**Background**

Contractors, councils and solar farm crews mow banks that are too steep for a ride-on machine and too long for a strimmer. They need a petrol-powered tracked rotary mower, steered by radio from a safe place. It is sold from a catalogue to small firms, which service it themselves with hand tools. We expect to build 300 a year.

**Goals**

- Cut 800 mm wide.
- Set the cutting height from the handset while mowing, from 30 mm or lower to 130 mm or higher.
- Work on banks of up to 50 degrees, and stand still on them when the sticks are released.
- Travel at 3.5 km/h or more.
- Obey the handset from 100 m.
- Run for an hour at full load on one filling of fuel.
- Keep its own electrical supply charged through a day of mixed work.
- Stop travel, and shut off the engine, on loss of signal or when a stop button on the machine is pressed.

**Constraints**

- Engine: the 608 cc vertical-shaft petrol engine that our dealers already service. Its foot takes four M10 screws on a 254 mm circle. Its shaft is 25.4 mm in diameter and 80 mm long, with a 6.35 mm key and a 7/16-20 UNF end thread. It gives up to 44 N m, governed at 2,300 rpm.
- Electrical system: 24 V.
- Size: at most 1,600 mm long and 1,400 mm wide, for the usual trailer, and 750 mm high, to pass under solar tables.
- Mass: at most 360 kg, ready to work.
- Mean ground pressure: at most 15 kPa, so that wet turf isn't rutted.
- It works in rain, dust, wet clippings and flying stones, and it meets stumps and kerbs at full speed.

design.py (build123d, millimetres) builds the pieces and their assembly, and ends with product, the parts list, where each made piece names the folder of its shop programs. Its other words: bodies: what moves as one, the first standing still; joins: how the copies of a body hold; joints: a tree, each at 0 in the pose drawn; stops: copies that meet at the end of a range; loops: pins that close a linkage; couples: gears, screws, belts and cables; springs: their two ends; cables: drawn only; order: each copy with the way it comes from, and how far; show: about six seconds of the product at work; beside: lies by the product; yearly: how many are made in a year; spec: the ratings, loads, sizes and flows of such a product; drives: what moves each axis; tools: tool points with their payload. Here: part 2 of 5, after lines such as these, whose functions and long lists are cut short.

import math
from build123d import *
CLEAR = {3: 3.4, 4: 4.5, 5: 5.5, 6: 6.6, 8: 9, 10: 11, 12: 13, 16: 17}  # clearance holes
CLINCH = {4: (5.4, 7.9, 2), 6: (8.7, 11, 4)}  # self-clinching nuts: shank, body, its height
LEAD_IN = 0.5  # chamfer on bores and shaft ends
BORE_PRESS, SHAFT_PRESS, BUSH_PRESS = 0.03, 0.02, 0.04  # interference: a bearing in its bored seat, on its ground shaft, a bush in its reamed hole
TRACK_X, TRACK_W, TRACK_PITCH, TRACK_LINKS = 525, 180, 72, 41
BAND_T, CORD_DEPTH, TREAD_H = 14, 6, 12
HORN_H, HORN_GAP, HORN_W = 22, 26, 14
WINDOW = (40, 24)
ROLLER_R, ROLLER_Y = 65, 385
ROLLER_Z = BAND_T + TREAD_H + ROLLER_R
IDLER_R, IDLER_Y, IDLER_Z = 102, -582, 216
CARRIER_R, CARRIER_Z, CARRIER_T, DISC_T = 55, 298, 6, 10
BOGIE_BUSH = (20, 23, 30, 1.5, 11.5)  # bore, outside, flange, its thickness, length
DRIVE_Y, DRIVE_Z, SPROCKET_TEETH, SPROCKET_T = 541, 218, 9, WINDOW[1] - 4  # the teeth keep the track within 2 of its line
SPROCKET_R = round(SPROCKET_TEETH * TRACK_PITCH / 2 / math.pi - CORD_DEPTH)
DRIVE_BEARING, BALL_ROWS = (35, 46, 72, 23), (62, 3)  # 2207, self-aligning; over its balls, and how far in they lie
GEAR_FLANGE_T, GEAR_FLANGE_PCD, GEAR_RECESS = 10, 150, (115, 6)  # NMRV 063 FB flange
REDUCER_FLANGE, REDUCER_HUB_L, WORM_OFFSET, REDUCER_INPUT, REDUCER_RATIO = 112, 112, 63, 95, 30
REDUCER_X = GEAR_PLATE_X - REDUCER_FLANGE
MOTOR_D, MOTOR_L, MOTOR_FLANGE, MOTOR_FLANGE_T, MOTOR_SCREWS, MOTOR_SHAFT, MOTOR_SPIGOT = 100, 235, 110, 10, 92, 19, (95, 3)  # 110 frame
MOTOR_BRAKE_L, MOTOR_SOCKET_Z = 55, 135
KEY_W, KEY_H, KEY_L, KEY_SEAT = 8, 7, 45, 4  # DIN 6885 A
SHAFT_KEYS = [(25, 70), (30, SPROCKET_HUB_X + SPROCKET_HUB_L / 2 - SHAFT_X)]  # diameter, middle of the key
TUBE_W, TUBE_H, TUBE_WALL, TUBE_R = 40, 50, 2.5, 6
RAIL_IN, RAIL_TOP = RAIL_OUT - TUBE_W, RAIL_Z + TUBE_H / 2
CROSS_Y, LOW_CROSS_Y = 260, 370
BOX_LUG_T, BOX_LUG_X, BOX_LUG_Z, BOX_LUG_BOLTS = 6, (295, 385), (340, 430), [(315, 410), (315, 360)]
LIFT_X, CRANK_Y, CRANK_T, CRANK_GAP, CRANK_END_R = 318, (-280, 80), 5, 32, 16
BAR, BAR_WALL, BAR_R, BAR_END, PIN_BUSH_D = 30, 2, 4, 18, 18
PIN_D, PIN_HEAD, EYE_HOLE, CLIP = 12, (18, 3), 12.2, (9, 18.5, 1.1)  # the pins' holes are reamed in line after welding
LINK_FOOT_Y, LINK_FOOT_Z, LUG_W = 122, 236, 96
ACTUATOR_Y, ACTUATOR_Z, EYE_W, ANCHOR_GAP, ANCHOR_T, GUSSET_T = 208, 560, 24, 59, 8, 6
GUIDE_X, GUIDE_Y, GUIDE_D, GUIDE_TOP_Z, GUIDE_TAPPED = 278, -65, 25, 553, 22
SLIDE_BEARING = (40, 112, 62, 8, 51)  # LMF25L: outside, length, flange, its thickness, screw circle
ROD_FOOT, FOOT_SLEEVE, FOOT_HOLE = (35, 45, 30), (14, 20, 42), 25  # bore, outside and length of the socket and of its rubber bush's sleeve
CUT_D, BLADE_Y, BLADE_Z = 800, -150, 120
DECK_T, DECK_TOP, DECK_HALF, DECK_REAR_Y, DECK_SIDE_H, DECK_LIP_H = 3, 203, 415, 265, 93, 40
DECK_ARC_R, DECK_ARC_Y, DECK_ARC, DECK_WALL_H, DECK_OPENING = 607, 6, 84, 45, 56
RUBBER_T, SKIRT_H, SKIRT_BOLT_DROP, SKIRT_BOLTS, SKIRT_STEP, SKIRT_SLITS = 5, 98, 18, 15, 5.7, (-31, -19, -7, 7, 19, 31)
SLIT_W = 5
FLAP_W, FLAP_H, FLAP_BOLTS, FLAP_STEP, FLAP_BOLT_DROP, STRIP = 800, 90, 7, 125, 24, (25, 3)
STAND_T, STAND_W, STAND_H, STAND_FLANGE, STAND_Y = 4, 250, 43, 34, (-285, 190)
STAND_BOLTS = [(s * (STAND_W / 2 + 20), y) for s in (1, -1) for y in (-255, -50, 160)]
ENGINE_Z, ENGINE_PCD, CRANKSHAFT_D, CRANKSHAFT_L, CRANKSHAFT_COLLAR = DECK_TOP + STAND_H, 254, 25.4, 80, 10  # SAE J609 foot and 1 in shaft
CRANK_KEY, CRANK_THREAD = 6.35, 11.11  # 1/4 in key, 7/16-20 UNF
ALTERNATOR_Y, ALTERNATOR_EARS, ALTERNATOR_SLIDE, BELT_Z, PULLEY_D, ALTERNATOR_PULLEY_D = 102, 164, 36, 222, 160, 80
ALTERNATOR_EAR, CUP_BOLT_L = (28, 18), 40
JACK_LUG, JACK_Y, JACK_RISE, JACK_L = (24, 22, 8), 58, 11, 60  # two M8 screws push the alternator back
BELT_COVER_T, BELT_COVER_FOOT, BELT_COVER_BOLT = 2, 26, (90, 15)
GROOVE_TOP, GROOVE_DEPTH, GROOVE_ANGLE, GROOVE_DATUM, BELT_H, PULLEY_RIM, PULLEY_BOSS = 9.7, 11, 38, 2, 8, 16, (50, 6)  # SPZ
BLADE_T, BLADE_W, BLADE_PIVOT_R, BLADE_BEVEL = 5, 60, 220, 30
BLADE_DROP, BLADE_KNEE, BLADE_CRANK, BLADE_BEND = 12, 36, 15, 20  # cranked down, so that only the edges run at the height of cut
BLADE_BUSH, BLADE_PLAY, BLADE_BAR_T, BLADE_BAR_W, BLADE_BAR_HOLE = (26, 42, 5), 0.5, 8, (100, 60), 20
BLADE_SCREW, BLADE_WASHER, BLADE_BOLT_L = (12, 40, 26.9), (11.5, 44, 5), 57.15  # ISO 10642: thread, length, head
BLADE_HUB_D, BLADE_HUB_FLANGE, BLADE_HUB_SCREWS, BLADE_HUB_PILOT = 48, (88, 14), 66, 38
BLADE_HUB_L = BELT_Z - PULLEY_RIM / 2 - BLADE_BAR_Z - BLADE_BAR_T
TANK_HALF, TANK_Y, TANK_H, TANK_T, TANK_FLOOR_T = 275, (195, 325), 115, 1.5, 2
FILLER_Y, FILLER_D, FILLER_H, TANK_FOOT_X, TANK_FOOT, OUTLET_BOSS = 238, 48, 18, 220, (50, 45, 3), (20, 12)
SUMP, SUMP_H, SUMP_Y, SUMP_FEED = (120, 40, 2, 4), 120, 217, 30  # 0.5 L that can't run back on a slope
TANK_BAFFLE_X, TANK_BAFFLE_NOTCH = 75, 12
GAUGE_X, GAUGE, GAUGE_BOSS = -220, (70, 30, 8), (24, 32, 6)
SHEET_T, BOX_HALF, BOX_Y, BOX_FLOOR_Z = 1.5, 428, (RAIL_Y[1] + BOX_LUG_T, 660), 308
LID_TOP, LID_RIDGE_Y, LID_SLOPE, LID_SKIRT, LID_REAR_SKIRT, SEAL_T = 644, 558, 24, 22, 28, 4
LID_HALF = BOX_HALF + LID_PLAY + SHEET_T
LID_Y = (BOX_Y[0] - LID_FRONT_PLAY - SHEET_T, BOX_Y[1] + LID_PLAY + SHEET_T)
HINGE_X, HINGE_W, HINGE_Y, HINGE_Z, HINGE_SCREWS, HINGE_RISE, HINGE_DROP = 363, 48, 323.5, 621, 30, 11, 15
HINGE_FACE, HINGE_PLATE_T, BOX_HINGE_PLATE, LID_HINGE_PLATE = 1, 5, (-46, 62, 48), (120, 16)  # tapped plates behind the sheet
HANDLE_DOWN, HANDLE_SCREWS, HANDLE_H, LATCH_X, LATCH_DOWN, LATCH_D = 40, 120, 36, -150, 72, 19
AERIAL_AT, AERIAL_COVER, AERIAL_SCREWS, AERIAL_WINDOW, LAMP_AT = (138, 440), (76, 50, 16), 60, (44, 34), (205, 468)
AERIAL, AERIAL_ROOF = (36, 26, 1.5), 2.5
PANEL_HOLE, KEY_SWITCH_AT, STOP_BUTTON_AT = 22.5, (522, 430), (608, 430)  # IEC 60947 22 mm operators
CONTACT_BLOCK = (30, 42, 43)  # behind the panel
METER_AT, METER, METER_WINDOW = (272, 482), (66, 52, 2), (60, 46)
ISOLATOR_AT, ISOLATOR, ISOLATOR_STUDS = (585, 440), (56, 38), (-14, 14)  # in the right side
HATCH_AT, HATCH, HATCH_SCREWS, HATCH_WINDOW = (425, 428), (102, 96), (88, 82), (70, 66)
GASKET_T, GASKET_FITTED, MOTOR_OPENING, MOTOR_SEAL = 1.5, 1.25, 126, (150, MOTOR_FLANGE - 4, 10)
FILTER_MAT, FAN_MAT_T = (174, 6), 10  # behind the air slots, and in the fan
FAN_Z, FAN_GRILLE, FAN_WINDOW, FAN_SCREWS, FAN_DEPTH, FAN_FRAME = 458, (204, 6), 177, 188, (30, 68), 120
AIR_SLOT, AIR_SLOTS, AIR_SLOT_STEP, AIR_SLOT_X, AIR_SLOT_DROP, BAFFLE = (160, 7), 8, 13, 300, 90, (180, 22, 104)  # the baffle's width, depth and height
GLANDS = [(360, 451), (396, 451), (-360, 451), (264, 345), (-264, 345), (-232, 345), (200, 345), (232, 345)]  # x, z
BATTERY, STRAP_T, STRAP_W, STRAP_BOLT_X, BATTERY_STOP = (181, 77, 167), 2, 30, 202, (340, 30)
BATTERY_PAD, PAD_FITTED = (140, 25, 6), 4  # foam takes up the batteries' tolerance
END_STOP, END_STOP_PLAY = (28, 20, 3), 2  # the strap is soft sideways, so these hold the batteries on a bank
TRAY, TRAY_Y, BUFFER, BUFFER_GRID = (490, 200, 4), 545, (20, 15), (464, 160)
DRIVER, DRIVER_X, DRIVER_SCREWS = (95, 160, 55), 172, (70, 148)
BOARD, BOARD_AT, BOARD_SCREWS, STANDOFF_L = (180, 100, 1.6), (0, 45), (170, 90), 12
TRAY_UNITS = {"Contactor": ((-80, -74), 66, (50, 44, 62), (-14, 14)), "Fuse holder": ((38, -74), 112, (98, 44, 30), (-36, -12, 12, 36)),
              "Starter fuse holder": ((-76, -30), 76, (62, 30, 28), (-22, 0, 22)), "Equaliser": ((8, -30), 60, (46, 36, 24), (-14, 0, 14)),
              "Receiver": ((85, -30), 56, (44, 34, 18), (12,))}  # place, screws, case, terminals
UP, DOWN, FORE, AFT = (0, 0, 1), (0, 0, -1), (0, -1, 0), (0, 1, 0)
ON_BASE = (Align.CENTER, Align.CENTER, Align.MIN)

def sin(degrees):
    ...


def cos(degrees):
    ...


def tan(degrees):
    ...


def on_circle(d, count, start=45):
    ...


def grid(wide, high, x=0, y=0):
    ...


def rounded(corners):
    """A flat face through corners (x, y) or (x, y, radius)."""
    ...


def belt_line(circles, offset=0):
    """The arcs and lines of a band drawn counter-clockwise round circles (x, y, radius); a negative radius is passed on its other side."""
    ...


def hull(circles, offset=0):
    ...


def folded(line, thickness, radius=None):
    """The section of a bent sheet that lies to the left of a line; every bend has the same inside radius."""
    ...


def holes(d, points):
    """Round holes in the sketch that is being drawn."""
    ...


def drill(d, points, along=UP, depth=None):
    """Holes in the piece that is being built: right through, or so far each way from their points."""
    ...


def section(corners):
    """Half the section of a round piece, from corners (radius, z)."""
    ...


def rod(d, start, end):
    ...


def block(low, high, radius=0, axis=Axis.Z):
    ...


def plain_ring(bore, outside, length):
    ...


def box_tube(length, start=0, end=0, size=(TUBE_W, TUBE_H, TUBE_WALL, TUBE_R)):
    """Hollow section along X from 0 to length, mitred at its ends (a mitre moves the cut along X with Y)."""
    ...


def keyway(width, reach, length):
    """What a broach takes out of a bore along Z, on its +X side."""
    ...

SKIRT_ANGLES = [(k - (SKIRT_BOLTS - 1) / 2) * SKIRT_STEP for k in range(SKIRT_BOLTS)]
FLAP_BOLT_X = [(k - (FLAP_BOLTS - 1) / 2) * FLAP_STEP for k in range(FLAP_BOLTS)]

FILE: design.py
def curved_strip(radius, thickness, height, bolt_drop):
    """A strip on the deck's front arc, hanging from z = 0, with the row of skirt bolt holes."""
    with BuildPart() as strip:
        with BuildSketch(Plane.XZ.rotated((0, 0, -90 - DECK_ARC / 2))), Locations((radius, 0)):
            Rectangle(thickness, height, align=(Align.MIN, Align.MAX))
        revolve(axis=Axis.Z, revolution_arc=DECK_ARC)
        for angle in SKIRT_ANGLES:
            drill(CLEAR[6], [(radius * sin(angle), -radius * cos(angle), -bolt_drop)], (sin(angle), -cos(angle), 0), 2 * thickness)
    return strip.part


def make_deck_wall():
    return curved_strip(DECK_ARC_R - DECK_T, DECK_T, DECK_WALL_H, SKIRT_BOLT_DROP - DECK_T)


def make_skirt():
    with BuildPart() as skirt:
        add(curved_strip(DECK_ARC_R, RUBBER_T, SKIRT_H, SKIRT_BOLT_DROP))
        for angle in SKIRT_SLITS:
            add(Rot(0, 0, angle) * block((-SLIT_W / 2, -DECK_ARC_R - 2 * RUBBER_T, -SKIRT_H), (SLIT_W / 2, RUBBER_T - DECK_ARC_R, -DECK_WALL_H)), mode=Mode.SUBTRACT)
    return skirt.part


def make_rear_flap():
    with BuildPart() as flap:
        with BuildSketch():
            with Locations((0, 15 - FLAP_H / 2)):
                RectangleRounded(FLAP_W, FLAP_H, 5)
            holes(CLEAR[6], [(x, 0) for x in FLAP_BOLT_X])
        extrude(amount=RUBBER_T)
    return flap.part


def make_flap_strip():
    with BuildPart() as strip:
        with BuildSketch():
            RectangleRounded(FLAP_W, STRIP[0], 4)
            holes(CLEAR[6], [(x, 0) for x in FLAP_BOLT_X])
        extrude(amount=STRIP[1])
    return strip.part


def make_deck_lug():
    rise = LINK_FOOT_Z - DECK_TOP
    with BuildPart() as lug:
        with BuildSketch():
            add(hull([(LUG_W / 2 - 1, 1, 1), (0, rise, 18), (1 - LUG_W / 2, 1, 1)]))
            holes(PIN_D, [(0, rise)])
        extrude(amount=CRANK_T)
    return lug.part


def make_engine_stand():
    half, foot = STAND_W / 2, STAND_W / 2 + STAND_FLANGE
    with BuildPart() as stand:
        with BuildSketch(Plane.XZ.offset(-STAND_Y[1])):
            add(folded([(-foot, 0), (STAND_T - half, 0), (STAND_T - half, STAND_H - STAND_T), (half - STAND_T, STAND_H - STAND_T), (half - STAND_T, 0), (foot, 0)], STAND_T))
        extrude(amount=STAND_Y[1] - STAND_Y[0])
        with BuildSketch():
            with Locations((0, BLADE_Y)):
                Circle(75)
                with PolarLocations(ENGINE_PCD / 2, 4, 45):
                    Circle(CLEAR[10] / 2)
            with Locations(*STAND_BOLTS):
                Circle(CLEAR[10] / 2)
            with Locations((0, ALTERNATOR_Y)):  # the alternator slides in these slots to tension the belt
                SlotCenterToCenter(ALTERNATOR_SLIDE, ALTERNATOR_PULLEY_D + 10, rotation=90)
                with GridLocations(ALTERNATOR_EARS, 0, 2, 1):
                    SlotCenterToCenter(ALTERNATOR_SLIDE, CLEAR[10], rotation=90)
        extrude(amount=STAND_H, mode=Mode.SUBTRACT)
    return stand.part


def make_jack_lug():
    wide, high, thick = JACK_LUG
    with BuildPart() as lug:
        with BuildSketch():
            add(rounded([(-wide / 2, 0), (wide / 2, 0), (wide / 2, high, 8), (-wide / 2, high, 8)]))
            holes(8, [(0, JACK_RISE)])
        extrude(amount=thick)
    return lug.part


def make_belt_cover():
    """Shuts one end of the stand, which lies at y = 0."""
    with BuildPart() as cover:
        with BuildSketch(Plane.YZ):
            add(folded([(0, STAND_H - 1), (0, 0), (BELT_COVER_FOOT, 0)], BELT_COVER_T))
        extrude(amount=STAND_W / 2, both=True)
        fillet(edges().filter_by(Axis.Y).group_by(Axis.Z)[-1] + edges().filter_by(Axis.Z).group_by(Axis.Y)[-1], 7)
        drill(CLEAR[6], [(s * BELT_COVER_BOLT[0], BELT_COVER_BOLT[1], 0) for s in (1, -1)])
    return cover.part


CRANK_KEYWAY = CRANKSHAFT_D / 2 + 3
CRANK_BORE = CRANKSHAFT_D + 0.04


def vee_groove(datum, z):
    """Corners of an SPZ groove, from its lower lip to its upper."""
    r, floor = datum / 2 + GROOVE_DATUM, GROOVE_TOP / 2 - GROOVE_DEPTH * tan(GROOVE_ANGLE / 2)
    return [(r, z - GROOVE_TOP / 2), (r - GROOVE_DEPTH, z - floor), (r - GROOVE_DEPTH, z + floor), (r, z + GROOVE_TOP / 2)]


def make_engine_pulley():
    a, r, c, boss, top = CRANK_BORE / 2, PULLEY_D / 2 + GROOVE_DATUM, LEAD_IN, PULLEY_BOSS[0] / 2, PULLEY_RIM + PULLEY_BOSS[1]
    with BuildPart() as pulley:
        revolve(section([(a + c, 0), (r - c, 0), (r, c), *vee_groove(PULLEY_D, PULLEY_RIM / 2), (r, PULLEY_RIM - c), (r - c, PULLEY_RIM), (boss, PULLEY_RIM), (boss, top - c),
                         (boss - c, top), (a + c, top), (a, top - c), (a, c)]), Axis.Z)
        add(keyway(CRANK_KEY, CRANK_KEYWAY, top + 1), mode=Mode.SUBTRACT)
    return pulley.part


def make_blade_hub():
    a, b, c, flange, thick, top = CRANK_BORE / 2, BLADE_HUB_D / 2, LEAD_IN, BLADE_HUB_FLANGE[0] / 2, BLADE_HUB_FLANGE[1], BLADE_HUB_L
    pilot, end = BLADE_HUB_PILOT / 2 - 0.05, -BLADE_BAR_T
    with BuildPart() as hub:
        revolve(section([(a + c, end), (pilot - c, end), (pilot, end + c), (pilot, 0), (flange - c, 0), (flange, c), (flange, thick - c), (flange - c, thick), (b, thick), (b, top - c),
                         (b - c, top), (a + c, top), (a, top - c), (a, end + c)]), Axis.Z)
        add(keyway(CRANK_KEY, CRANK_KEYWAY, top + 1), mode=Mode.SUBTRACT)
        drill(10, on_circle(BLADE_HUB_SCREWS, 2, 0))
    return hub.part


def make_blade_bar():  # it is balanced with its pair of blades, which are matched by weight
    with BuildPart() as bar:
        with BuildSketch():
            middle, end = (w / 2 for w in BLADE_BAR_W)
            add(hull([(BLADE_PIVOT_R, 0, end), (0, 0, middle), (-BLADE_PIVOT_R, 0, end), (0, 0, middle)]))
            holes(BLADE_HUB_PILOT, [(0, 0)])
            holes(CLEAR[10], on_circle(BLADE_HUB_SCREWS, 2, 0))
            holes(BLADE_BAR_HOLE, on_circle(2 * BLADE_PIVOT_R, 2, 0))
        extrude(amount=BLADE_BAR_T)
    return bar.part


BLADE_L = math.sqrt(CUT_D ** 2 - BLADE_W ** 2) / 2 - BLADE_PIVOT_R  # the corners run on the cutting circle
BLADE_HEEL = BLADE_KNEE + BLADE_DROP / tan(BLADE_CRANK)
BLADE_LAND, BLADE_EDGE_AT = 0.5, BLADE_HEEL + 8


def make_blade():
    """It swings about Z; the cutter turns clockwise from above, so the edge is on the -Y side."""
    half, top = BLADE_W / 2, BLADE_T - BLADE_DROP
    with BuildPart() as blade:
        with BuildSketch(Plane.XZ):
            add(folded([(-BLADE_W, 0), (BLADE_KNEE, 0), (BLADE_HEEL, -BLADE_DROP), (BLADE_L + 1, -BLADE_DROP)], BLADE_T, BLADE_BEND))
        extrude(amount=BLADE_W, both=True)
        with BuildSketch():
            add(rounded([(-half, -half, half), (BLADE_L, -half), (BLADE_L, half, 3), (-half, half, half)]))
            holes(BLADE_BUSH[0] + 0.4, [(0, 0)])
        extrude(amount=2 * BLADE_DROP, both=True, mode=Mode.INTERSECT)
        with BuildSketch(Plane.YZ.offset(BLADE_EDGE_AT)):
            add(rounded([(-half, BLADE_LAND - BLADE_DROP), (-half + (BLADE_T - BLADE_LAND) / tan(BLADE_BEVEL), top), (-half, top)]))
        extrude(amount=BLADE_L, mode=Mode.SUBTRACT)
    return blade.part


def make_blade_bush():
    """Its spigot takes the blade's pull to the bar; the screw's head lies sunk in its flange."""
    a, (d, flange, thick), shoulder, c = CLEAR[12] / 2, BLADE_BUSH, BLADE_T + BLADE_PLAY, LEAD_IN
    sink, spigot, top = BLADE_SCREW[2] / 2, BLADE_BAR_HOLE / 2 - 0.04, shoulder + BLADE_BAR_T - 0.5
    with BuildPart() as bush:
        revolve(section([(sink, -thick), (flange / 2 - 3, -thick), (flange / 2, 3 - thick), (flange / 2, 0), (d / 2, 0), (d / 2, shoulder), (spigot, shoulder), (spigot, top - c),
                         (spigot - c, top), (a, top), (a, sink - a - thick)]), Axis.Z)
    return bush.part


# ---------------------------------------------------------------- fuel tank
TANK_DEPTH, TANK_MID_Y = TANK_Y[1] - TANK_Y[0], sum(TANK_Y) / 2
TANK_SHELL_H, TAP_Z = TANK_H - TANK_FLOOR_T, RAIL_TOP - SUMP_H - TANK_FLOOR_T - OUTLET_BOSS[1]


def make_tank_shell():
    half = TANK_DEPTH / 2
    with BuildPart() as shell:
        with BuildSketch(Plane.YZ):
            add(folded([(half, 0), (half, TANK_SHELL_H), (-half, TANK_SHELL_H), (-half, 0)], TANK_T))
        extrude(amount=TANK_HALF, both=True)
        drill(FILLER_D - 6, [(0, FILLER_Y - TANK_MID_Y, 0)])
        drill(GAUGE_BOSS[0] + 1, [(GAUGE_X, FILLER_Y - TANK_MID_Y, 0)])
    return shell.part


def make_tank_end():
    half, high = TANK_DEPTH / 2 - TANK_T, TANK_SHELL_H - TANK_T
    with BuildPart() as end:
        with BuildSketch():
            add(rounded([(-half, 0), (half, 0), (half, high, TANK_T), (-half, high, TANK_T)]))
        extrude(amount=TANK_T)
    return end.part


def make_tank_baffle():
    with BuildPart() as baffle:
        with BuildSketch():
            Rectangle(TANK_DEPTH - 2 * TANK_T, TANK_SHELL_H - TANK_T, align=(Align.CENTER, Align.MIN))
            chamfer(vertices(), TANK_BAFFLE_NOTCH)  # fuel and air pass the corners
        extrude(amount=TANK_T)
    return baffle.part


def make_tank_floor():
    with BuildPart() as floor:
        with BuildSketch():
            RectangleRounded(2 * TANK_HALF + 6, TANK_DEPTH + 6, 3)
            holes(SUMP_FEED, [(0, SUMP_Y - TANK_MID_Y)])
        extrude(amount=TANK_FLOOR_T)
    return floor.part


def make_sump():  # it fills whenever the machine turns, and feeds the engine along a bank
    return box_tube(SUMP_H, size=SUMP)


def make_sump_floor():
    with BuildPart() as floor:
        with BuildSketch():
            RectangleRounded(SUMP[0] + 4, SUMP[1] + 4, SUMP[3] + 2)
            holes(10, [(0, 0)])
        extrude(amount=TANK_FLOOR_T)
    return floor.part


def make_tank_foot():
    wide, high, thick = TANK_FOOT
    with BuildPart() as foot:
        with BuildSketch():
            add(rounded([(-wide / 2, 0), (-wide / 2, -high, 12), (wide / 2, -high, 12), (wide / 2, 0)]))
            holes(CLEAR[8], [(0, -TUBE_H / 2)])
        extrude(amount=thick)
    return foot.part


# ---------------------------------------------------------------- electrical box
SLOPE = Plane((0, LID_RIDGE_Y, LID_TOP), x_dir=(1, 0, 0), z_dir=(0, sin(LID_SLOPE), cos(LID_SLOPE)))  # the lid's rear face; its Y runs down it
RIM_DROP = SHEET_T + SEAL_T
BOX_RIM_Z, BOX_RIDGE_Y = LID_TOP - RIM_DROP, LID_RIDGE_Y - RIM_DROP * tan(LID_SLOPE / 2)
BOX_REAR_Z = BOX_RIM_Z - (BOX_Y[1] - BOX_RIDGE_Y) * tan(LID_SLOPE)
LID_REAR_Z = LID_TOP - (LID_Y[1] - LID_RIDGE_Y) * tan(LID_SLOPE)
MOTOR_Y = DRIVE_Y - WORM_OFFSET
HINGE_SCREW_X = [s * HINGE_X + k * HINGE_SCREWS / 2 for s in (1, -1) for k in (1, -1)]
BOX_BOLTS = [(s * x, z) for s in (1, -1) for x, z in BOX_LUG_BOLTS]
BOX_LEDGE, AIR_SLOT_Z = 24, BOX_REAR_Z - AIR_SLOT_DROP


def make_box_wrap():
    """Front and both sides."""
    y0, y1 = BOX_Y
    with BuildPart() as wrap:
        with BuildSketch(Plane.XY.offset(BOX_FLOOR_Z)):
            add(folded([(-BOX_HALF, y1), (-BOX_HALF, y0), (BOX_HALF, y0), (BOX_HALF, y1)], SHEET_T))
        extrude(amount=BOX_RIM_Z - BOX_FLOOR_Z)
        split(bisect_by=SLOPE.offset(-RIM_DROP), keep=Keep.BOTTOM)
        for d, points in ((CLEAR[8], BOX_BOLTS), (16.4, GLANDS), (CLEAR[5], [(x, HINGE_Z - HINGE_DROP) for x in HINGE_SCREW_X])):
            drill(d, [(x, y0, z) for x, z in points], AFT, 2 * SHEET_T)
        with BuildSketch(Plane.YZ.offset(BOX_HALF)):
            with Locations(KEY_SWITCH_AT, STOP_BUTTON_AT):
                Circle(PANEL_HOLE / 2)
            with Locations(HATCH_AT):
                RectangleRounded(*HATCH_WINDOW, 5)
                with GridLocations(*HATCH_SCREWS, 2, 2):
                    Circle(CLINCH[4][0] / 2)
        extrude(amount=-SHEET_T, mode=Mode.SUBTRACT)
        drill(PANEL_HOLE, [(-BOX_HALF, *ISOLATOR_AT)], (1, 0, 0), 2 * SHEET_T)
    return wrap.part


def make_box_back():
    """Floor, rear wall, and the ledge that the latch grips."""
    front, inside = BOX_Y[0] + SHEET_T, BOX_HALF - SHEET_T
    with BuildPart() as back:
        with BuildSketch(Plane.YZ):
            add(folded([(front, BOX_FLOOR_Z), (BOX_Y[1], BOX_FLOOR_Z), (BOX_Y[1], BOX_REAR_Z),
                        (BOX_Y[1] - BOX_LEDGE * cos(LID_SLOPE), BOX_REAR_Z + BOX_LEDGE * sin(LID_SLOPE))], SHEET_T))
        extrude(amount=inside, both=True)
        fillet(edges().filter_by(Axis.Z).group_by(Axis.Y)[0], SHEET_T)
        with BuildSketch(Plane.XY.offset(BOX_FLOOR_Z)):
            with Locations((REDUCER_X, MOTOR_Y), (-REDUCER_X, MOTOR_Y)):
                RectangleRounded(MOTOR_OPENING, MOTOR_OPENING, 8)
            with Locations((STRAP_BOLT_X, LOW_CROSS_Y), (-STRAP_BOLT_X, LOW_CROSS_Y)):
                Circle(CLEAR[8] / 2)
            with Locations(*grid(*BUFFER_GRID, 0, TRAY_Y)):
                Circle(CLEAR[6] / 2)
        extrude(amount=SHEET_T, mode=Mode.SUBTRACT)
        with BuildSketch(Plane.XZ.offset(-BOX_Y[1])):  # the fan blows filtered air in, and it leaves by the slots behind the motors
            with Locations((0, FAN_Z)):
                RectangleRounded(FAN_WINDOW, FAN_WINDOW, 10)
            with Locations(*grid(FAN_SCREWS, FAN_SCREWS, 0, FAN_Z)):
                Circle(CLINCH[4][0] / 2)
            with Locations(*((s * AIR_SLOT_X, AIR_SLOT_Z) for s in (1, -1))), GridLocations(0, AIR_SLOT_STEP, 1, AIR_SLOTS):
                SlotOverall(*AIR_SLOT)
        extrude(amount=SHEET_T, mode=Mode.SUBTRACT)
    return back.part


def make_motor_seal():
    """Stuck on the box's floor; it hugs the motor's flange."""
    outside, inside, thick = MOTOR_SEAL
    with BuildPart() as seal:
        with BuildSketch():
            RectangleRounded(outside, outside, 12)
            RectangleRounded(inside, inside, 6, mode=Mode.SUBTRACT)
        extrude(amount=thick)
    return seal.part


def make_rain_baffle():
    """Behind the air slots: it leads rain back out by the lowest. The wall lies at y = 0."""
    wide, deep, high = BAFFLE
    with BuildPart() as baffle:
        with BuildSketch(Plane.YZ):
            add(folded([(0, -16), (0, 0), (-deep, deep), (-deep, high)], SHEET_T))
        extrude(amount=wide / 2, both=True)
    return baffle.part


HINGE_PLATE_HOLES = [(s * HINGE_SCREWS / 2, 0) for s in (1, -1)]


def hinge_plate(start, end, high):
    with BuildPart() as plate:
        with BuildSketch():
            with Locations(((start + end) / 2, 0)):
                RectangleRounded(end - start, high, 3)
            holes(5, HINGE_PLATE_HOLES)
        extrude(amount=HINGE_PLATE_T)
    return plate.part


def make_box_hinge_plate():  # it reaches to the box's corner
    return hinge_plate(*BOX_HINGE_PLATE)


def make_lid_hinge_plate():
    return hinge_plate(-LID_HINGE_PLATE[0] / 2, LID_HINGE_PLATE[0] / 2, LID_HINGE_PLATE[1])


def make_lid():
    y0, y1 = LID_Y
    with BuildPart() as lid:
        with BuildSketch(Plane.YZ):
            add(folded([(y1, LID_REAR_Z - LID_REAR_SKIRT), (y1, LID_REAR_Z), (LID_RIDGE_Y, LID_TOP), (y0, LID_TOP), (y0, LID_TOP - LID_SKIRT)], SHEET_T))
        extrude(amount=LID_HALF, both=True)
        drill(CLEAR[5], [(x, y0, HINGE_Z + HINGE_RISE) for x in HINGE_SCREW_X], AFT, 2 * SHEET_T)
        with BuildSketch(Plane.XY.offset(LID_TOP)):
            with Locations(LAMP_AT):
                Circle(PANEL_HOLE / 2)
            with Locations(METER_AT):
                Rectangle(*METER_WINDOW)
            with Locations(AERIAL_AT):
                RectangleRounded(*AERIAL_WINDOW, 5)
                with GridLocations(AERIAL_SCREWS, 0, 2, 1):
                    Circle(CLEAR[4] / 2)
        extrude(amount=-SHEET_T, mode=Mode.SUBTRACT)
        with BuildSketch(SLOPE):
            with Locations((HANDLE_SCREWS / 2, HANDLE_DOWN), (-HANDLE_SCREWS / 2, HANDLE_DOWN)):
                Circle(CLEAR[6] / 2)
            with Locations((LATCH_X, LATCH_DOWN)):
                Circle(LATCH_D / 2 + 0.2)
        extrude(amount=-SHEET_T, mode=Mode.SUBTRACT)
    return lid.part


def make_lid_end():
    y0, y1, t = LID_Y[0] + SHEET_T, LID_Y[1] - SHEET_T, SHEET_T
    ridge = LID_RIDGE_Y - t * tan(LID_SLOPE / 2)
    rear = LID_TOP - t - (y1 - ridge) * tan(LID_SLOPE)
    with BuildPart() as end:
        with BuildSketch():
            add(rounded([(y0, LID_TOP - LID_SKIRT), (ridge - 4, LID_TOP - LID_SKIRT, 5), (y1 - 10, rear - 18), (y1 - 10, LID_REAR_Z - LID_REAR_SKIRT), (y1, LID_REAR_Z - LID_REAR_SKIRT),
                         (y1, rear, t), (ridge, LID_TOP - t, t), (y0, LID_TOP - t, t)]))
        extrude(amount=t)
    return end.part


def hatch_plate(thickness):
    with BuildPart() as plate:
        with BuildSketch():
            RectangleRounded(*HATCH, 4)
            holes(CLEAR[4], grid(*HATCH_SCREWS))
        extrude(amount=thickness)
    return plate.part


def make_hatch_cover():
    return hatch_plate(SHEET_T)


def make_hatch_gasket():
    return hatch_plate(GASKET_T)


def make_aerial_cover():
    """Plastic, over a window in the steel lid, so that the radio gets through."""
    with BuildPart() as cover:
        Box(*AERIAL_COVER, align=ON_BASE)
        fillet(edges().filter_by(Axis.Z), 4)
        fillet(edges().group_by(Axis.Z)[-1], 1.5)
        Box(*AERIAL_WINDOW, AERIAL_COVER[2] - AERIAL_ROOF, align=ON_BASE, mode=Mode.SUBTRACT)
        drill(3.2, [(s * AERIAL_SCREWS / 2, 0, 0) for s in (1, -1)], depth=12)
    return cover.part


def make_battery_strap():
    wide, high, foot = BATTERY[0] + PAD_FITTED, BATTERY[2] + PAD_FITTED, STRAP_BOLT_X + 13
    with BuildPart() as strap:
        with BuildSketch(Plane.XZ):
            add(folded([(-foot, 0), (-wide, 0), (-wide, high), (wide, high), (wide, 0), (foot, 0)], STRAP_T))
        extrude(amount=STRAP_W / 2, both=True)
        drill(CLEAR[8], [(s * STRAP_BOLT_X, 0, 0) for s in (1, -1)])
    return strap.part


def make_battery_end_stop():
    long, high, thick = END_STOP
    with BuildPart() as stop:
        with BuildSketch(Plane.YZ):
            add(folded([(0, high), (0, 0), (high, 0)], thick))
        extrude(amount=long / 2, both=True)
    return stop.part


def make_battery_stop():
    long, high = BATTERY_STOP
    with BuildPart() as stop:
        with BuildSketch(Plane.YZ):
            add(folded([(0, high), (0, 0), (high, 0)], SHEET_T))
        extrude(amount=long / 2, both=True)
    return stop.part


DRIVER_SCREW_AT = [p for s in (1, -1) for p in grid(*DRIVER_SCREWS, s * DRIVER_X, 0)]
UNIT_SCREW_AT = [(x + s * pitch / 2, y) for (x, y), pitch, _, _ in TRAY_UNITS.values() for s in (1, -1)]
BOARD_HOLES = [(i * BOARD_SCREWS[0] / 2, k * BOARD_SCREWS[1] / 2) for i in (-1, 0, 1) for k in (-1, 1)]
STANDOFF_AT, STANDOFF_D = [(x + BOARD_AT[0], y + BOARD_AT[1]) for x, y in BOARD_HOLES], 4.2


def make_electrics_tray():
    with BuildPart() as tray:
        with BuildSketch():
            RectangleRounded(*TRAY[:2], 8)
            holes(CLEAR[6], grid(*BUFFER_GRID))
            holes(4, DRIVER_SCREW_AT + UNIT_SCREW_AT)
            holes(STANDOFF_D, STANDOFF_AT)
        extrude(amount=TRAY[2])
    return tray.part


def make_control_board():
    with BuildPart() as board:
        with BuildSketch():
            Rectangle(*BOARD[:2])
            holes(3.2, BOARD_HOLES)
        extrude(amount=BOARD[2])
    return board.part


# ---------------------------------------------------------------- bought: tracks and drives
TRACK_WHEELS = [(DRIVE_Y, DRIVE_Z, SPROCKET_R), (0, CARRIER_Z, CARRIER_R), (IDLER_Y, IDLER_Z, IDLER_R), (-ROLLER_Y, ROLLER_Z, ROLLER_R), (ROLLER_Y, ROLLER_Z, ROLLER_R)]


def track_stations(shift):
    """A plane on the cord line at each link, X along the track and Z out of it; at shift 0 the first lies level behind the sprocket."""
    line = belt_line(TRACK_WHEELS, CORD_DEPTH)
    length, start = sum(e.length for e in line), line[0] @ 0
    first = math.atan2(DRIVE_Z - start.Y, start.X - DRIVE_Y) * (SPROCKET_R + CORD_DEPTH)
    for k in range(TRACK_LINKS):
        run = (first + (k + shift) * length / TRACK_LINKS) % length
        for edge in line:
            if run <= edge.length:
                way = edge % (run / edge.length)
                yield Plane(edge @ (run / edge.length), x_dir=way, z_dir=(way.Y, -way.X, 0))
                break
            run -= edge.length


def frustum(low, z0, high, z1):
    return Solid.make_loft([Wire.make_polygon([(x, y, z) for x, y in corners]) for corners, z in ((low, z0), (high, z1))], ruled=True)


def make_track():
    edge, root, top = TRACK_W / 2, BAND_T - CORD_DEPTH - 4, BAND_T + TREAD_H - CORD_DEPTH
    lug_root = [(-22, 13), (16, 13), (26, 44), (12, edge - 1), (-22, edge - 1), (-12, 46)]
    lug_top = [(-13, 18), (9, 18), (18, 44), (7, edge - 18), (-11, edge - 18), (-4, 46)]
    horn_y = (HORN_GAP + HORN_W) / 2
    with BuildPart() as track:
        with BuildSketch():
            add(hull(TRACK_WHEELS, BAND_T))
            add(hull(TRACK_WHEELS), mode=Mode.SUBTRACT)
        extrude(amount=edge, both=True)
        features = []
        for s, shift in ((1, 0.25), (-1, 0.75)):  # staggered tread blocks, and a pair of guide horns on each steel core
            lug = frustum([(x, s * y) for x, y in lug_root], root, [(x, s * y) for x, y in lug_top], top)
            horn = frustum([(x, s * horn_y + y) for x, y in on_rectangle(26, HORN_W)], 2 - CORD_DEPTH, [(x, s * horn_y + y) for x, y in on_rectangle(10, 7)], -CORD_DEPTH - HORN_H)
            features += [p * lug for p in track_stations(shift)] + [p * horn for p in track_stations(0.5)]
        add(features)
        add([p * block((-WINDOW[0] / 2, -WINDOW[1] / 2, -2 * CORD_DEPTH), (WINDOW[0] / 2, WINDOW[1] / 2, top)) for p in track_stations(0)], mode=Mode.SUBTRACT)
        split(bisect_by=Plane.XZ, keep=Keep.BOTTOM)  # the blocks under the end rollers are pressed flat
    return track.part


def on_rectangle(wide, high):
    return [(-wide / 2, -high / 2), (wide / 2, -high / 2), (wide / 2, high / 2), (-wide / 2, high / 2)]


def plain_bush(bore, outside, length):
    return plain_ring(bore, outside + BUSH_PRESS, length)


def inner_ring(size):
    return plain_ring(size[0], size[1], size[3])


def outer_ring(size):
    return plain_ring(size[1] + 0.4, size[2], size[3])


def make_drive_bearing_inner_ring():
    with BuildPart() as ring_with_balls:
        add(inner_ring(DRIVE_BEARING))
        add(Pos(0, 0, BALL_ROWS[1]) * plain_ring(DRIVE_BEARING[1], BALL_ROWS[0], DRIVE_BEARING[3] - 2 * BALL_ROWS[1]))
    return ring_with_balls.part

def make_drive_bearing_outer_ring():
    edge = BALL_ROWS[1] - 0.02
    with BuildPart() as ring_with_seals:
        add(outer_ring(DRIVE_BEARING))
        add(rod(BALL_ROWS[0] + 0.04, (0, 0, edge), (0, 0, DRIVE_BEARING[3] - edge)), mode=Mode.SUBTRACT)
    return ring_with_seals.part


def make_bogie_bush():
    bore, outside, flange, thick, length = BOGIE_BUSH
    with BuildPart() as bush:
        revolve(section([(bore / 2, thick - length), ((outside + BUSH_PRESS) / 2, thick - length), ((outside + BUSH_PRESS) / 2, 0), (flange / 2, 0), (flange / 2, thick), (bore / 2, thick)]), Axis.Z)
    return bush.part


def make_left_reducer_case():
    """The output lies along Z with its flange up; the worm lies along Y."""
    worm = -WORM_OFFSET
    with BuildPart() as case:
        add(block((worm - 39, -72, -48), (72, 72, 48), 18))
        add([block((x - 2, -60, -52), (x + 2, 60, 52)) for x in (-80, -65, -50, 50, 62)])  # cooling ribs
        add(rod(84, (0, 0, -53), (0, 0, REDUCER_FLANGE - GEAR_FLANGE_T)))
        add(block((-71, -71, REDUCER_FLANGE - GEAR_FLANGE_T), (71, 71, REDUCER_FLANGE), 28))
        add(rod(76, (worm, 70, 0), (worm, REDUCER_INPUT - 12, 0)))
        add(block((worm - MOTOR_FLANGE / 2, REDUCER_INPUT - 12, -MOTOR_FLANGE / 2), (worm + MOTOR_FLANGE / 2, REDUCER_INPUT, MOTOR_FLANGE / 2), 8, Axis.Y))
        add([rod(112, (0, 0, -24), (0, 0, 24)), rod(45.1, (0, 0, -60), (0, 0, 60)), rod(70, (0, 0, 57), (0, 0, REDUCER_FLANGE)), rod(33.1, (worm, -62, 0), (worm, REDUCER_INPUT, 0))], mode=Mode.SUBTRACT)
        drill(GEAR_RECESS[0], [(0, 0, REDUCER_FLANGE)], depth=GEAR_RECESS[1])
        drill(CLEAR[10], [(x, y, REDUCER_FLANGE) for x, y in on_circle(GEAR_FLANGE_PCD, 4)], depth=GEAR_FLANGE_T)
        drill(MOTOR_SPIGOT[0] + 0.04, [(worm, REDUCER_INPUT, 0)], AFT, MOTOR_SPIGOT[1] + 0.5)
        drill(8, [(x, REDUCER_INPUT, z) for x, z in grid(MOTOR_SCREWS, MOTOR_SCREWS, worm)], AFT, 12)
    return case.part


def make_right_reducer_case():
    return mirror(make_left_reducer_case(), Plane.XY)


def make_worm_wheel():
    with BuildPart() as wheel:
        Cylinder(45 / 2, REDUCER_HUB_L)
        Cylinder(WORM_OFFSET - 14, 30)
        Hole(SHAFT_KEYS[0][0] / 2)
        add(keyway(KEY_W, SHAFT_KEYS[0][0] / 2 + KEY_H - KEY_SEAT + 0.3, REDUCER_HUB_L), mode=Mode.SUBTRACT)
    return wheel.part


def make_worm():
    """Its hollow end lies under the spigot of the motor, whose face is z = 0."""
    with BuildPart() as worm:
        revolve(section([(0, -156.9), (16.5, -156.9), (16.5, -140), (13.5, -140), (13.5, -50), (16.5, -50), (16.5, -3.1), (MOTOR_SHAFT / 2, -3.1), (MOTOR_SHAFT / 2, -44), (0, -44)]), Axis.Z)
        add(keyway(6, MOTOR_SHAFT / 2 + 2.8, 44), mode=Mode.SUBTRACT)
    return worm.part


def make_motor_stator():
    r, brake = MOTOR_D / 2, MOTOR_L - MOTOR_BRAKE_L
    with BuildPart() as stator:
        add(block((-MOTOR_FLANGE / 2, -MOTOR_FLANGE / 2, 0), (MOTOR_FLANGE / 2, MOTOR_FLANGE / 2, MOTOR_FLANGE_T), 8))
        revolve(section([(0, 0), (r, 0), (r, brake), (r - 4, brake), (r - 4, brake + 6), (r - 2, brake + 6), (r - 2, MOTOR_L, 6), (0, MOTOR_L)]), Axis.Z)
        add(rod(MOTOR_SPIGOT[0], (0, 0, -MOTOR_SPIGOT[1]), (0, 0, 0)))
        add(block((-22, -MOTOR_FLANGE / 2, MOTOR_SOCKET_Z - 22), (22, 0, MOTOR_SOCKET_Z + 22), 4, Axis.Y))  # socket for phases, Hall sensors and brake
        add([rod(MOTOR_SHAFT + 0.1, (0, 0, -MOTOR_SPIGOT[1]), (0, 0, brake + 40)), rod(57, (0, 0, 24), (0, 0, brake - 19)), rod(72, (0, 0, brake + 19), (0, 0, brake + 29))], mode=Mode.SUBTRACT)
        drill(CLEAR[8], grid(MOTOR_SCREWS, MOTOR_SCREWS))
    return stator.part


def make_motor_rotor():
    brake = MOTOR_L - MOTOR_BRAKE_L
    with BuildPart() as rotor:
        add([rod(MOTOR_SHAFT, (0, 0, -40), (0, 0, brake + 38)), rod(56, (0, 0, 25), (0, 0, brake - 20)), rod(70, (0, 0, brake + 20), (0, 0, brake + 28))])  # shaft, magnets, brake disc
        add(block((0, -3, -37), (MOTOR_SHAFT / 2 + 2.5, 3, -6)))
    return rotor.part


def parallel_key(wide, high, length):
    with BuildPart() as key:
        with BuildSketch():
            SlotOverall(length, wide)
        extrude(amount=high)
    return key.part


# ---------------------------------------------------------------- bought: lift
ACTUATOR_MOTOR, ACTUATOR_TUBE, ACTUATOR_ROD_D = (68, 22), (110, 230), 25


def make_actuator_drive():
    """From the rear eye, X runs along the rod; the motor points along Z."""
    x, y = ACTUATOR_MOTOR
    with BuildPart() as drive:
        add(block((18, -28, -23), (78, 28, 23), 8))
        add([rod(26, (0, 0, -EYE_W / 2), (0, 0, EYE_W / 2)), block((0, -13, -EYE_W / 2), (20, 13, EYE_W / 2))])
        add([rod(50, (70, 0, 0), (ACTUATOR_TUBE[0], 0, 0)), rod(44, (x, y, -16), (x, y, 28)), rod(52, (x, y, 26), (x, y, 112)), rod(20, (x, y, 112), (x, y, 117))])
        add([rod(7, (x + s * 19, y, 112), (x + s * 19, y, 115)) for s in (1, -1)])  # through bolts
        add([rod(8, (u, v, -25), (u, v, 25)) for u, v in grid(44, 40, 48)])
        add(rod(ACTUATOR_ROD_D + 0.2, (76, 0, 0), (ACTUATOR_TUBE[0], 0, 0)), mode=Mode.SUBTRACT)
        drill(EYE_HOLE, [(0, 0, 0)])
    return drive.part


def make_actuator_tube():
    x0, x1 = ACTUATOR_TUBE
    with BuildPart() as tube:
        add([rod(40, (x0, 0, 0), (x1, 0, 0)), rod(36, (x1, 0, 0), (x1 + 6, 0, 0))])
        add(block((x0, 15, -8), (x1, 34, 8), 2, Axis.X))  # rail for the two limit switches
        drill(ACTUATOR_ROD_D + 0.2, [(x1, 0, 0)], (1, 0, 0), x1)
    return tube.part


def make_actuator_rod():
    """Its eye is the origin."""
    with BuildPart() as piston:
        add([rod(ACTUATOR_ROD_D, (-200, 0, 0), (0, 0, 0)), rod(27, (0, 0, 0.5 - BAR / 2), (0, 0, BAR / 2 - 0.5))])
        drill(EYE_HOLE, [(0, 0, 0)])
    return piston.part


def make_foot_bush():  # it lets the rod lean as its bearing asks
    return plain_ring(FOOT_SLEEVE[1], ROD_FOOT[0] + 0.6, ROD_FOOT[2])


def make_slide_bearing():
    outside, length, flange, thick, circle = SLIDE_BEARING
    with BuildPart() as bearing:
        add([rod(flange, (0, 0, 0), (0, 0, thick)), rod(outside, (0, 0, thick - length), (0, 0, 0))])
        Hole(GUIDE_D / 2 + 0.04)
        drill(CLEAR[5], on_circle(circle, 4))
    return bearing.part


# ---------------------------------------------------------------- bought: engine and alternator (the engine's foot lies on z = 0)
SHROUD_Z, GRILLE_Z, GRILLE_H, GRILLE_D, AIR_CLEANER_Z = 174, 281, 19, 208, 150
DIPSTICK_AT, SERVO_AT = (175, 83, 250), (228, -95, 205)
CRANK_KEY_L, CRANK_KEY_AT = 56, -44


def make_engine_block():
    with BuildPart() as engine:
        add(block((-112, -112, 0), (112, 112, 16), 20))  # foot
        add(block((-118, -125, 16), (118, 135, SHROUD_Z), 55))  # crankcase
        add(block((-48, -262, 62), (48, -110, SHROUD_Z), 12, Axis.Y))  # cylinder and head
        add([block((-72, y, 50), (72, y + 4, SHROUD_Z), 14, Axis.Y) for y in range(-255, -130, 13)])  # fins
        add(block((-56, -300, 68), (56, -262, 160), 18, Axis.Y))  # rocker cover
        add([rod(42, (40, -235, 115), (150, -235, 115)), block((135, -262, 88), (195, -205, AIR_CLEANER_Z), 8), rod(44, (165, -235, 58), (165, -235, 90))])  # carburettor
        add([rod(72, (-142, 40, 45), (-142, 40, SHROUD_Z)), rod(70, (100, -40, 55), (175, -40, 55))])  # starter, oil filter
        add([rod(22, (100, 83, 60), (175, 83, 60)), rod(26, (*DIPSTICK_AT[:2], 49), DIPSTICK_AT)])  # oil filler
        add(rod(32, (-40, -240, 95), (-95, -240, 95)))  # exhaust port
        add(rod(35.1, (0, 0, 0), (0, 0, SHROUD_Z - 8)), mode=Mode.SUBTRACT)
        drill(10, on_circle(ENGINE_PCD, 4), depth=24)
    return engine.part


def keyhole(z, rear, nose, half, corner):
    return Plane.XY.offset(z) * hull([(0, 0, rear), (corner - half, corner - nose, corner), (half - corner, corner - nose, corner)])


def make_engine_shroud():
    spine = ((205, 118, 310, 66, 16), (238, 118, 300, 66, 18), (257, 117, 268, 64, 20), (267, 114, 215, 60, 22), (270, 110, 150, 56, 22))
    with BuildPart() as ribs:  # down the spine's nose
        loft([keyhole(z + 1.5, rear, nose + 1.5, half, corner) for z, rear, nose, half, corner in spine])
        with BuildSketch(Plane.XY.offset(238)), Locations((0, -285)), GridLocations(12, 0, 7, 1):
            Rectangle(5, 60)
        extrude(amount=40, mode=Mode.INTERSECT)
    with BuildPart() as shroud:
        loft([keyhole(*row) for row in ((SHROUD_Z, 150, 308, 116, 34), (215, 150, 305, 116, 36), (238, 148, 292, 114, 38), (253, 141, 262, 107, 40), (260, 128, 215, 96, 40))])
        loft([keyhole(*row) for row in spine])
        add(ribs.part)
        revolve(section([(0, 255), (124, 255), (116, 276, 6), (108, GRILLE_Z), (0, GRILLE_Z)]), Axis.Z)
        add([rod(9, (x, y, 270), (x, y, GRILLE_Z + 4)) for x, y in on_circle(GRILLE_D + 10, 4)])  # the grille's screws
    return shroud.part


def make_fan_grille():
    r = GRILLE_D / 2
    with BuildPart() as grille:
        revolve(section([(r - 3, 0), (r, 0), (r, GRILLE_H, 4), (0, GRILLE_H), (0, GRILLE_H - 3), (r - 3, GRILLE_H - 3)]), Axis.Z)
        with BuildSketch(Plane.XY.offset(GRILLE_H)):
            for radius, count in ((86, 40), (62, 28), (38, 16)):
                with PolarLocations(radius, count):
                    Rectangle(19, 6.5)
        extrude(amount=-3, mode=Mode.SUBTRACT)
    return grille.part


def make_air_cleaner():
    x0, x1, y0, y1 = 140, 228, -300, -72
    with BuildPart() as cleaner:
        with BuildSketch(Plane.YZ.offset(x0)):
            add(rounded([(y0, AIR_CLEANER_Z), (y1, AIR_CLEANER_Z), (y1 - 6, 252, 30), (y0 + 85, 256, 160), (y0, 212, 22)]))
        extrude(amount=x1 - x0)
        fillet([e for e in edges() if e.center().Z > AIR_CLEANER_Z + 1 and abs(e.center().X - (x0 + x1) / 2) > 30], 16)
        add(block((x0 - 2, y0 - 2, 168), (x1 + 2, y1 + 2, 173), 16))  # seam of its cover
        add(rod(40, (172, -272, 208), (172, -272, 260)), mode=Mode.SUBTRACT)  # finger room
        add([rod(26, (172, -268, 205), (172, -268, 243)), block((156, -272, 243), (188, -264, 251), 3)])  # cover screw
    return cleaner.part


def make_silencer():
    with BuildPart() as silencer:
        add(block((-185, -290, 8), (-95, -150, 135), 28, Axis.Y))
        add(rod(26, (-140, -290, 50), (-140, -318, 50)))  # it blows forward, away from hose and cables
        for y in (-312, -282, -252, -222):  # wire guard
            add([rod(4, (-150, y, -4), (-208, y, -4)), rod(4, (-206, y, -6), (-206, y, 146)), rod(4, (-208, y, 144), (-150, y, 144))])
        add([rod(3.5, (-206, -314, z), (-206, -220, z)) for z in (30, 70, 110)])
        add(block((-206, -240, 66), (-180, -232, 74)))
    return silencer.part


def make_dipstick():
    with BuildPart() as cap:
        Cylinder(21, 16, align=ON_BASE)
        fillet(edges().group_by(Axis.Z)[-1], 3)
        with PolarLocations(22, 12):
            Cylinder(2.5, 16, align=ON_BASE, mode=Mode.SUBTRACT)
    return cap.part


def make_throttle_servo():
    with BuildPart() as servo:
        add([block((0, -14, 0), (3, 14, 48)), block((3, -12, 8), (23, 30, 46), 2), rod(10, (13, 20, 46), (13, 20, 54)), block((9, -4, 54), (17, 24, 57), 3)])
    return servo.part


def make_crankshaft():
    with BuildPart() as shaft:
        add([rod(35, (0, 0, -CRANKSHAFT_COLLAR), (0, 0, SHROUD_Z - 9)), rod(CRANKSHAFT_D, (0, 0, -CRANKSHAFT_L), (0, 0, 0))])
        add(Plane((CRANK_KEYWAY - 0.3 - CRANK_KEY, 0, CRANK_KEY_AT), x_dir=UP, z_dir=(1, 0, 0)) * parallel_key(CRANK_KEY, CRANK_KEY, CRANK_KEY_L), mode=Mode.SUBTRACT)
        drill(CRANK_THREAD, [(0, 0, -CRANKSHAFT_L)], depth=36)
    return shaft.part


def make_alternator():
    with BuildPart() as case:
        revolve(section([(8.55, 0), (50, 0), (64, 14), (64, 45), (66, 45), (66, 75), (64, 75), (64, 112, 10), (0, 112), (0, 100), (8.55, 100)]), Axis.Z)
        with BuildSketch():
            SlotCenterToCenter(ALTERNATOR_EARS, ALTERNATOR_EAR[0])
            holes(17.1, [(0, 0)])
        extrude(amount=ALTERNATOR_EAR[1])
        with PolarLocations(64, 14), Locations((0, 0, 92)):
            Box(10, 9, 22, mode=Mode.SUBTRACT)
        add([block((-30, 10, 112), (30, 45, 124), 5), rod(8, (0, -30, 112), (0, -30, 126))])  # regulator, B+ stud
        drill(CLEAR[10], on_circle(ALTERNATOR_EARS, 2, 0))
    return case.part


def make_alternator_rotor():
    z, r = BELT_Z - ENGINE_Z, ALTERNATOR_PULLEY_D / 2 + GROOVE_DATUM
    with BuildPart() as rotor:
        revolve(section([(0, z - 14), (11, z - 14), (11, z - 8), (r, z - 8), *vee_groove(ALTERNATOR_PULLEY_D, z), (r, z + 8), (14, z + 8), (14, -1), (8.5, -1), (8.5, 99), (0, 99)]), Axis.Z)
    return rotor.part


def make_belt():
    line = Wire(belt_line([(0, 0, PULLEY_D / 2), (0, ALTERNATOR_Y - BLADE_Y, ALTERNATOR_PULLEY_D / 2)], GROOVE_DATUM))
    top, bottom = GROOVE_TOP / 2, GROOVE_TOP / 2 - BELT_H * tan(GROOVE_ANGLE / 2)
    start, way = line @ 0, line % 0
    with BuildPart() as belt:
        with BuildSketch(Plane(start, x_dir=(way.Y, -way.X, 0), z_dir=way)):
            add(rounded([(0, -top), (0, top), (-BELT_H, bottom), (-BELT_H, -bottom)]))
        sweep(path=line)
    return belt.part


# ---------------------------------------------------------------- bought: tank fittings
def make_filler_neck():
    return plain_ring(FILLER_D - 6, FILLER_D, FILLER_H)


def make_fuel_cap():
    with BuildPart() as cap:
        revolve(section([(FILLER_D / 2, -10), (30, -10), (30, 8, 4), (14, 12), (0, 12), (0, 0), (FILLER_D / 2, 0)]), Axis.Z)
        add([block((-4, -1, 12), (4, 1, 24)), block((-11, -2, 22), (11, 2, 46), 7, Axis.Y)])  # its key
    return cap.part


def make_fuel_gauge():
    long, wide, high = GAUGE
    with BuildPart() as gauge:
        with BuildSketch():
            SlotOverall(long, wide)
        extrude(amount=high)
        chamfer(edges().group_by(Axis.Z)[-1], 2.5)
        with BuildSketch(Plane.XY.offset(high)):  # window
            SlotOverall(long - 18, wide - 16)
        extrude(amount=-1, mode=Mode.SUBTRACT)
        add([rod(GAUGE_BOSS[0], (0, 0, -GAUGE_BOSS[2]), (0, 0, 0)), rod(5, (0, 0, -112), (0, 0, 0)), rod(20, (0, 0, -110), (0, 0, -88))])
    return gauge.part


def make_outlet_boss():
    return plain_ring(10, *OUTLET_BOSS)


def make_fuel_tap():
    with BuildPart() as tap:
        add([rod(10, (0, 0, 0), (0, 0, 9)), rod(18, (0, 0, -30), (0, 0, 0)), rod(8, (0, 0, -20), (0, -28, -20)), block((8, -3, -36), (14, 3, -10))])
        add([rod(5, (0, 0, -20), (0, 0, 9)), rod(5, (0, 2, -20), (0, -28, -20))], mode=Mode.SUBTRACT)
    return tap.part


# ---------------------------------------------------------------- bought: box fittings and electrics
def hinge_leaf(fixed):
    """The pin lies along X. The fixed leaf has the outer knuckles, the pin and the stop; the other one has the middle knuckle."""
    half, middle = HINGE_W / 2, HINGE_W / 6
    with BuildPart() as leaf:
        if fixed:
            add(block((-half, HINGE_FACE, -24), (half, BOX_Y[0] - HINGE_Y, -6), 3, Axis.Y))
            for x0, x1 in ((-half, -middle - 0.2), (middle + 0.2, half)):
                add([rod(11, (x0, 0, 0), (x1, 0, 0)), block((x0, -6.2, -8), (x1, 5, HINGE_FACE))])
            add(rod(5, (-half, 0, 0), (half, 0, 0)))
        else:
            add([block((-half, HINGE_FACE, 5.7), (half, LID_Y[0] - HINGE_Y, 20), 1, Axis.Y), rod(11, (-middle, 0, 0), (middle, 0, 0)), block((-middle, HINGE_FACE, 0), (middle, 5, 8))])
            drill(5, [(0, 0, 0)], (1, 0, 0))
        drill(CLEAR[5], [(s * HINGE_SCREWS / 2, 0, -HINGE_DROP if fixed else HINGE_RISE) for s in (1, -1)], AFT)
    return leaf.part


def plug(shank, length, head, high):
    with BuildPart() as part:
        revolve(section([(0, -length), (shank / 2 - 1, -length), (shank / 2, 1 - length), (shank / 2, 0), (head / 2, 0), (head / 2, high, 0.8 * high), (0, high)]), Axis.Z)
    return part.part


def make_battery_pad():
    with BuildPart() as pad:
        Box(*BATTERY_PAD, align=ON_BASE)
    return pad.part


def make_filter_mat():  # its lower edge is squeezed into the baffle's root
    (wide, thick), high = FILTER_MAT, BAFFLE[2]
    with BuildPart() as mat:
        with BuildSketch(Plane.YZ):
            add(rounded([(0, 0), (0, high), (-thick, high), (-thick, thick)]))
        extrude(amount=wide / 2, both=True)
    return mat.part


def make_handle():
    half = HANDLE_SCREWS / 2
    with BuildPart() as handle:
        with BuildSketch(Plane.XZ):
            add(rounded([(-half - 12, 0), (-half + 9, 0), (-half + 16, HANDLE_H - 9, 5), (half - 16, HANDLE_H - 9, 5), (half - 9, 0), (half + 12, 0), (half - 2, HANDLE_H, 10), (-half + 2, HANDLE_H, 10)]))
        extrude(amount=9, both=True)
        drill(6, [(s * half, 0, 0) for s in (1, -1)], depth=13)
    return handle.part


def make_lid_seal():
    y0, y1 = LID_Y[0] + SHEET_T, LID_Y[1] - SHEET_T
    ridge = LID_RIDGE_Y - SHEET_T * tan(LID_SLOPE / 2)
    line = [(y1, LID_TOP - SHEET_T - (y1 - ridge) * tan(LID_SLOPE)), (ridge, LID_TOP - SHEET_T), (y0, LID_TOP - SHEET_T)]
    with BuildPart() as seal:
        with BuildSketch(Plane.YZ):
            add(folded(line, SEAL_T + 2, 0.1))
        extrude(amount=BOX_HALF, both=True)
        with BuildSketch(), Locations((0, sum(BOX_Y) / 2)):
            RectangleRounded(2 * BOX_HALF, BOX_Y[1] - BOX_Y[0] - 1, 3)
            Rectangle(2 * BOX_HALF - 16, BOX_Y[1] - BOX_Y[0] - 14, mode=Mode.SUBTRACT)
        extrude(amount=LID_TOP, mode=Mode.INTERSECT)
    return seal.part


LATCH_CAM_Z = -RIM_DROP - SHEET_T  # it grips under the box's ledge


def make_latch_housing():
    with BuildPart() as housing:
        revolve(section([(6.05, LATCH_CAM_Z + 0.5), (LATCH_D / 2, LATCH_CAM_Z + 0.5), (LATCH_D / 2, 0), (13, 0), (11, 4), (7.5, 4), (7.5, 0), (6.05, 0)]), Axis.Z)
    return housing.part


def make_latch_insert():
    with BuildPart() as insert:
        add([rod(14.6, (0, 0, 0), (0, 0, 4)), rod(12, (0, 0, LATCH_CAM_Z), (0, 0, 0)), block((-4, -4, LATCH_CAM_Z - 2.8), (4, 4, LATCH_CAM_Z)), block((-3, -11, 4.5), (3, 11, 16), 2)])
        add(rod(6, (0, 0, 4), (0, 0, 5)))
        add(rod(5, (0, 0, LATCH_CAM_Z - 3), (0, 0, 1)), mode=Mode.SUBTRACT)
    return insert.part


def make_latch_cam():
    with BuildPart() as cam:
        with BuildSketch(Plane.XZ):  # a ramp on its leading side draws the lid down on the seal
            add(folded([(10, 0), (-5.5, 0), (-15, -4.2)], 3, 1))
        extrude(amount=30, both=True)
        with BuildSketch():
            add(rounded([(-8, -8, 5), (8, -8, 5), (8, 29, 5), (-13, 29, 2), (-13, 14, 4), (-8, 8)]))
            Rectangle(8, 8, mode=Mode.SUBTRACT)
        extrude(amount=-10, mode=Mode.INTERSECT)
    return cam.part


def panel_operator(head):
    """A 22 mm operator: corners of its head over the panel's face, and a threaded barrel behind."""
    with BuildPart() as operator:
        revolve(section([(0, -14), (11, -14), (11, 0), *head]), Axis.Z)
    return operator.part


def make_stop_button():
    return panel_operator([(15, 0), (15, 8), (11, 8), (11, 12), (20, 12), (20, 20, 3), (12, 25, 8), (0, 25)])


def make_key_switch():
    with BuildPart() as switch:
        add(panel_operator([(14.5, 0), (14.5, 7, 1), (10, 8), (10, 12), (0, 12)]))
        add(block((-1.5, -10, 12), (1.5, 10, 30), 4, Axis.X))
    return switch.part


def make_pilot_lamp():
    return panel_operator([(14, 0), (14, 11, 2), (0, 11)])


def switch_block():
    wide, high, deep = CONTACT_BLOCK
    with BuildPart() as contacts:
        add([rod(29, (0, 0, 0), (0, 0, 8)), block((-wide / 2, -high / 2, 8), (wide / 2, high / 2, deep), 5)])
        add(rod(22, (0, 0, 0), (0, 0, 14)), mode=Mode.SUBTRACT)
    return contacts.part


def make_isolator_knob():
    with BuildPart() as switch:
        add(panel_operator([(16, 0), (16, 6, 1), (11, 7), (11, 10), (0, 10)]))
        add(block((-4, -24, 10), (4, 24, 24), 3))
    return switch.part


def make_isolator():
    across, deep = ISOLATOR
    with BuildPart() as body:
        Cylinder(across / 2, deep, align=ON_BASE)
        add([rod(10, (x, 0, deep), (x, 0, deep + 10)) for x in ISOLATOR_STUDS])
        add(rod(22, (0, 0, 0), (0, 0, 14)), mode=Mode.SUBTRACT)
    return body.part


def make_battery_meter():
    """Its bezel lies on z = 0; two spring tongues catch under the lid."""
    x, y = (size / 2 - 0.1 for size in METER_WINDOW)
    with BuildPart() as meter:
        Box(*METER, align=ON_BASE)
        fillet(edges().filter_by(Axis.Z), 2)
        add(block((6 - x, 5 - y, METER[2] - 0.6), (x - 6, y - 5, METER[2])), mode=Mode.SUBTRACT)  # display
        add(block((3 - x, -y, -20), (x - 3, y, 0)))
        with BuildSketch(Plane.XZ):
            for s in (1, -1):
                add(rounded([(s * u, z) for u, z in ((x - 4, -20), (x, -20), (x, -8), (x + 0.7, -SHEET_T), (x, -SHEET_T), (x, -0.5), (x - 1.2, -0.5), (x - 1.2, -18), (x - 4, -18))]))
        extrude(amount=6, both=True)
    return meter.part


def make_filter_fan():
    """It stands on the wall's outer face, z = 0, and blows along -Z."""
    (grille, thick), (shallow, deep), half, frame = FAN_GRILLE, FAN_DEPTH, FAN_WINDOW / 2 - 0.5, FAN_FRAME / 2
    with BuildPart() as fan:
        add([block((-grille / 2, -grille / 2, 0), (grille / 2, grille / 2, thick), 6), block((-half, -half, -shallow), (half, half, 0), 10), block((-frame, -frame, -deep), (frame, frame, 0), 6)])
        add([block((3 - half, 3 - half, 3 - shallow), (half - 3, half - 3, -FAN_MAT_T), 8), rod(FAN_FRAME - 4, (0, 0, -deep), (0, 0, -FAN_MAT_T))], mode=Mode.SUBTRACT)
        with BuildSketch(), GridLocations(half - 2, 13, 2, 12):  # louvres
            Rectangle(half - 10, 7)
        extrude(amount=thick, mode=Mode.SUBTRACT)
        add([rod(50, (0, 0, -deep), (0, 0, -shallow)), block((-frame, -2, -deep), (frame, 2, 4 - deep)), block((-2, -frame, -deep), (2, frame, 4 - deep))])  # motor and struts
        drill(CLEAR[4], grid(FAN_SCREWS, FAN_SCREWS))
    return fan.part


GLAND_H = 25


def make_gland():
    with BuildPart() as gland:
        revolve(section([(5, -8), (8, -8), (8, 0), (7.6, 0), (7.6, 5.5), (10.6, 5.5), (10.6, 19), (7.6, GLAND_H), (5, GLAND_H)]), Axis.Z)
        with BuildSketch():
            RegularPolygon(19 / 2, 6, major_radius=False)
            holes(10, [(0, 0)])
        extrude(amount=3.5)
    return gland.part


BATTERY_POSTS = [(s * (BATTERY[0] / 2 - 14), BATTERY[1] / 2 - 12) for s in (1, -1)]
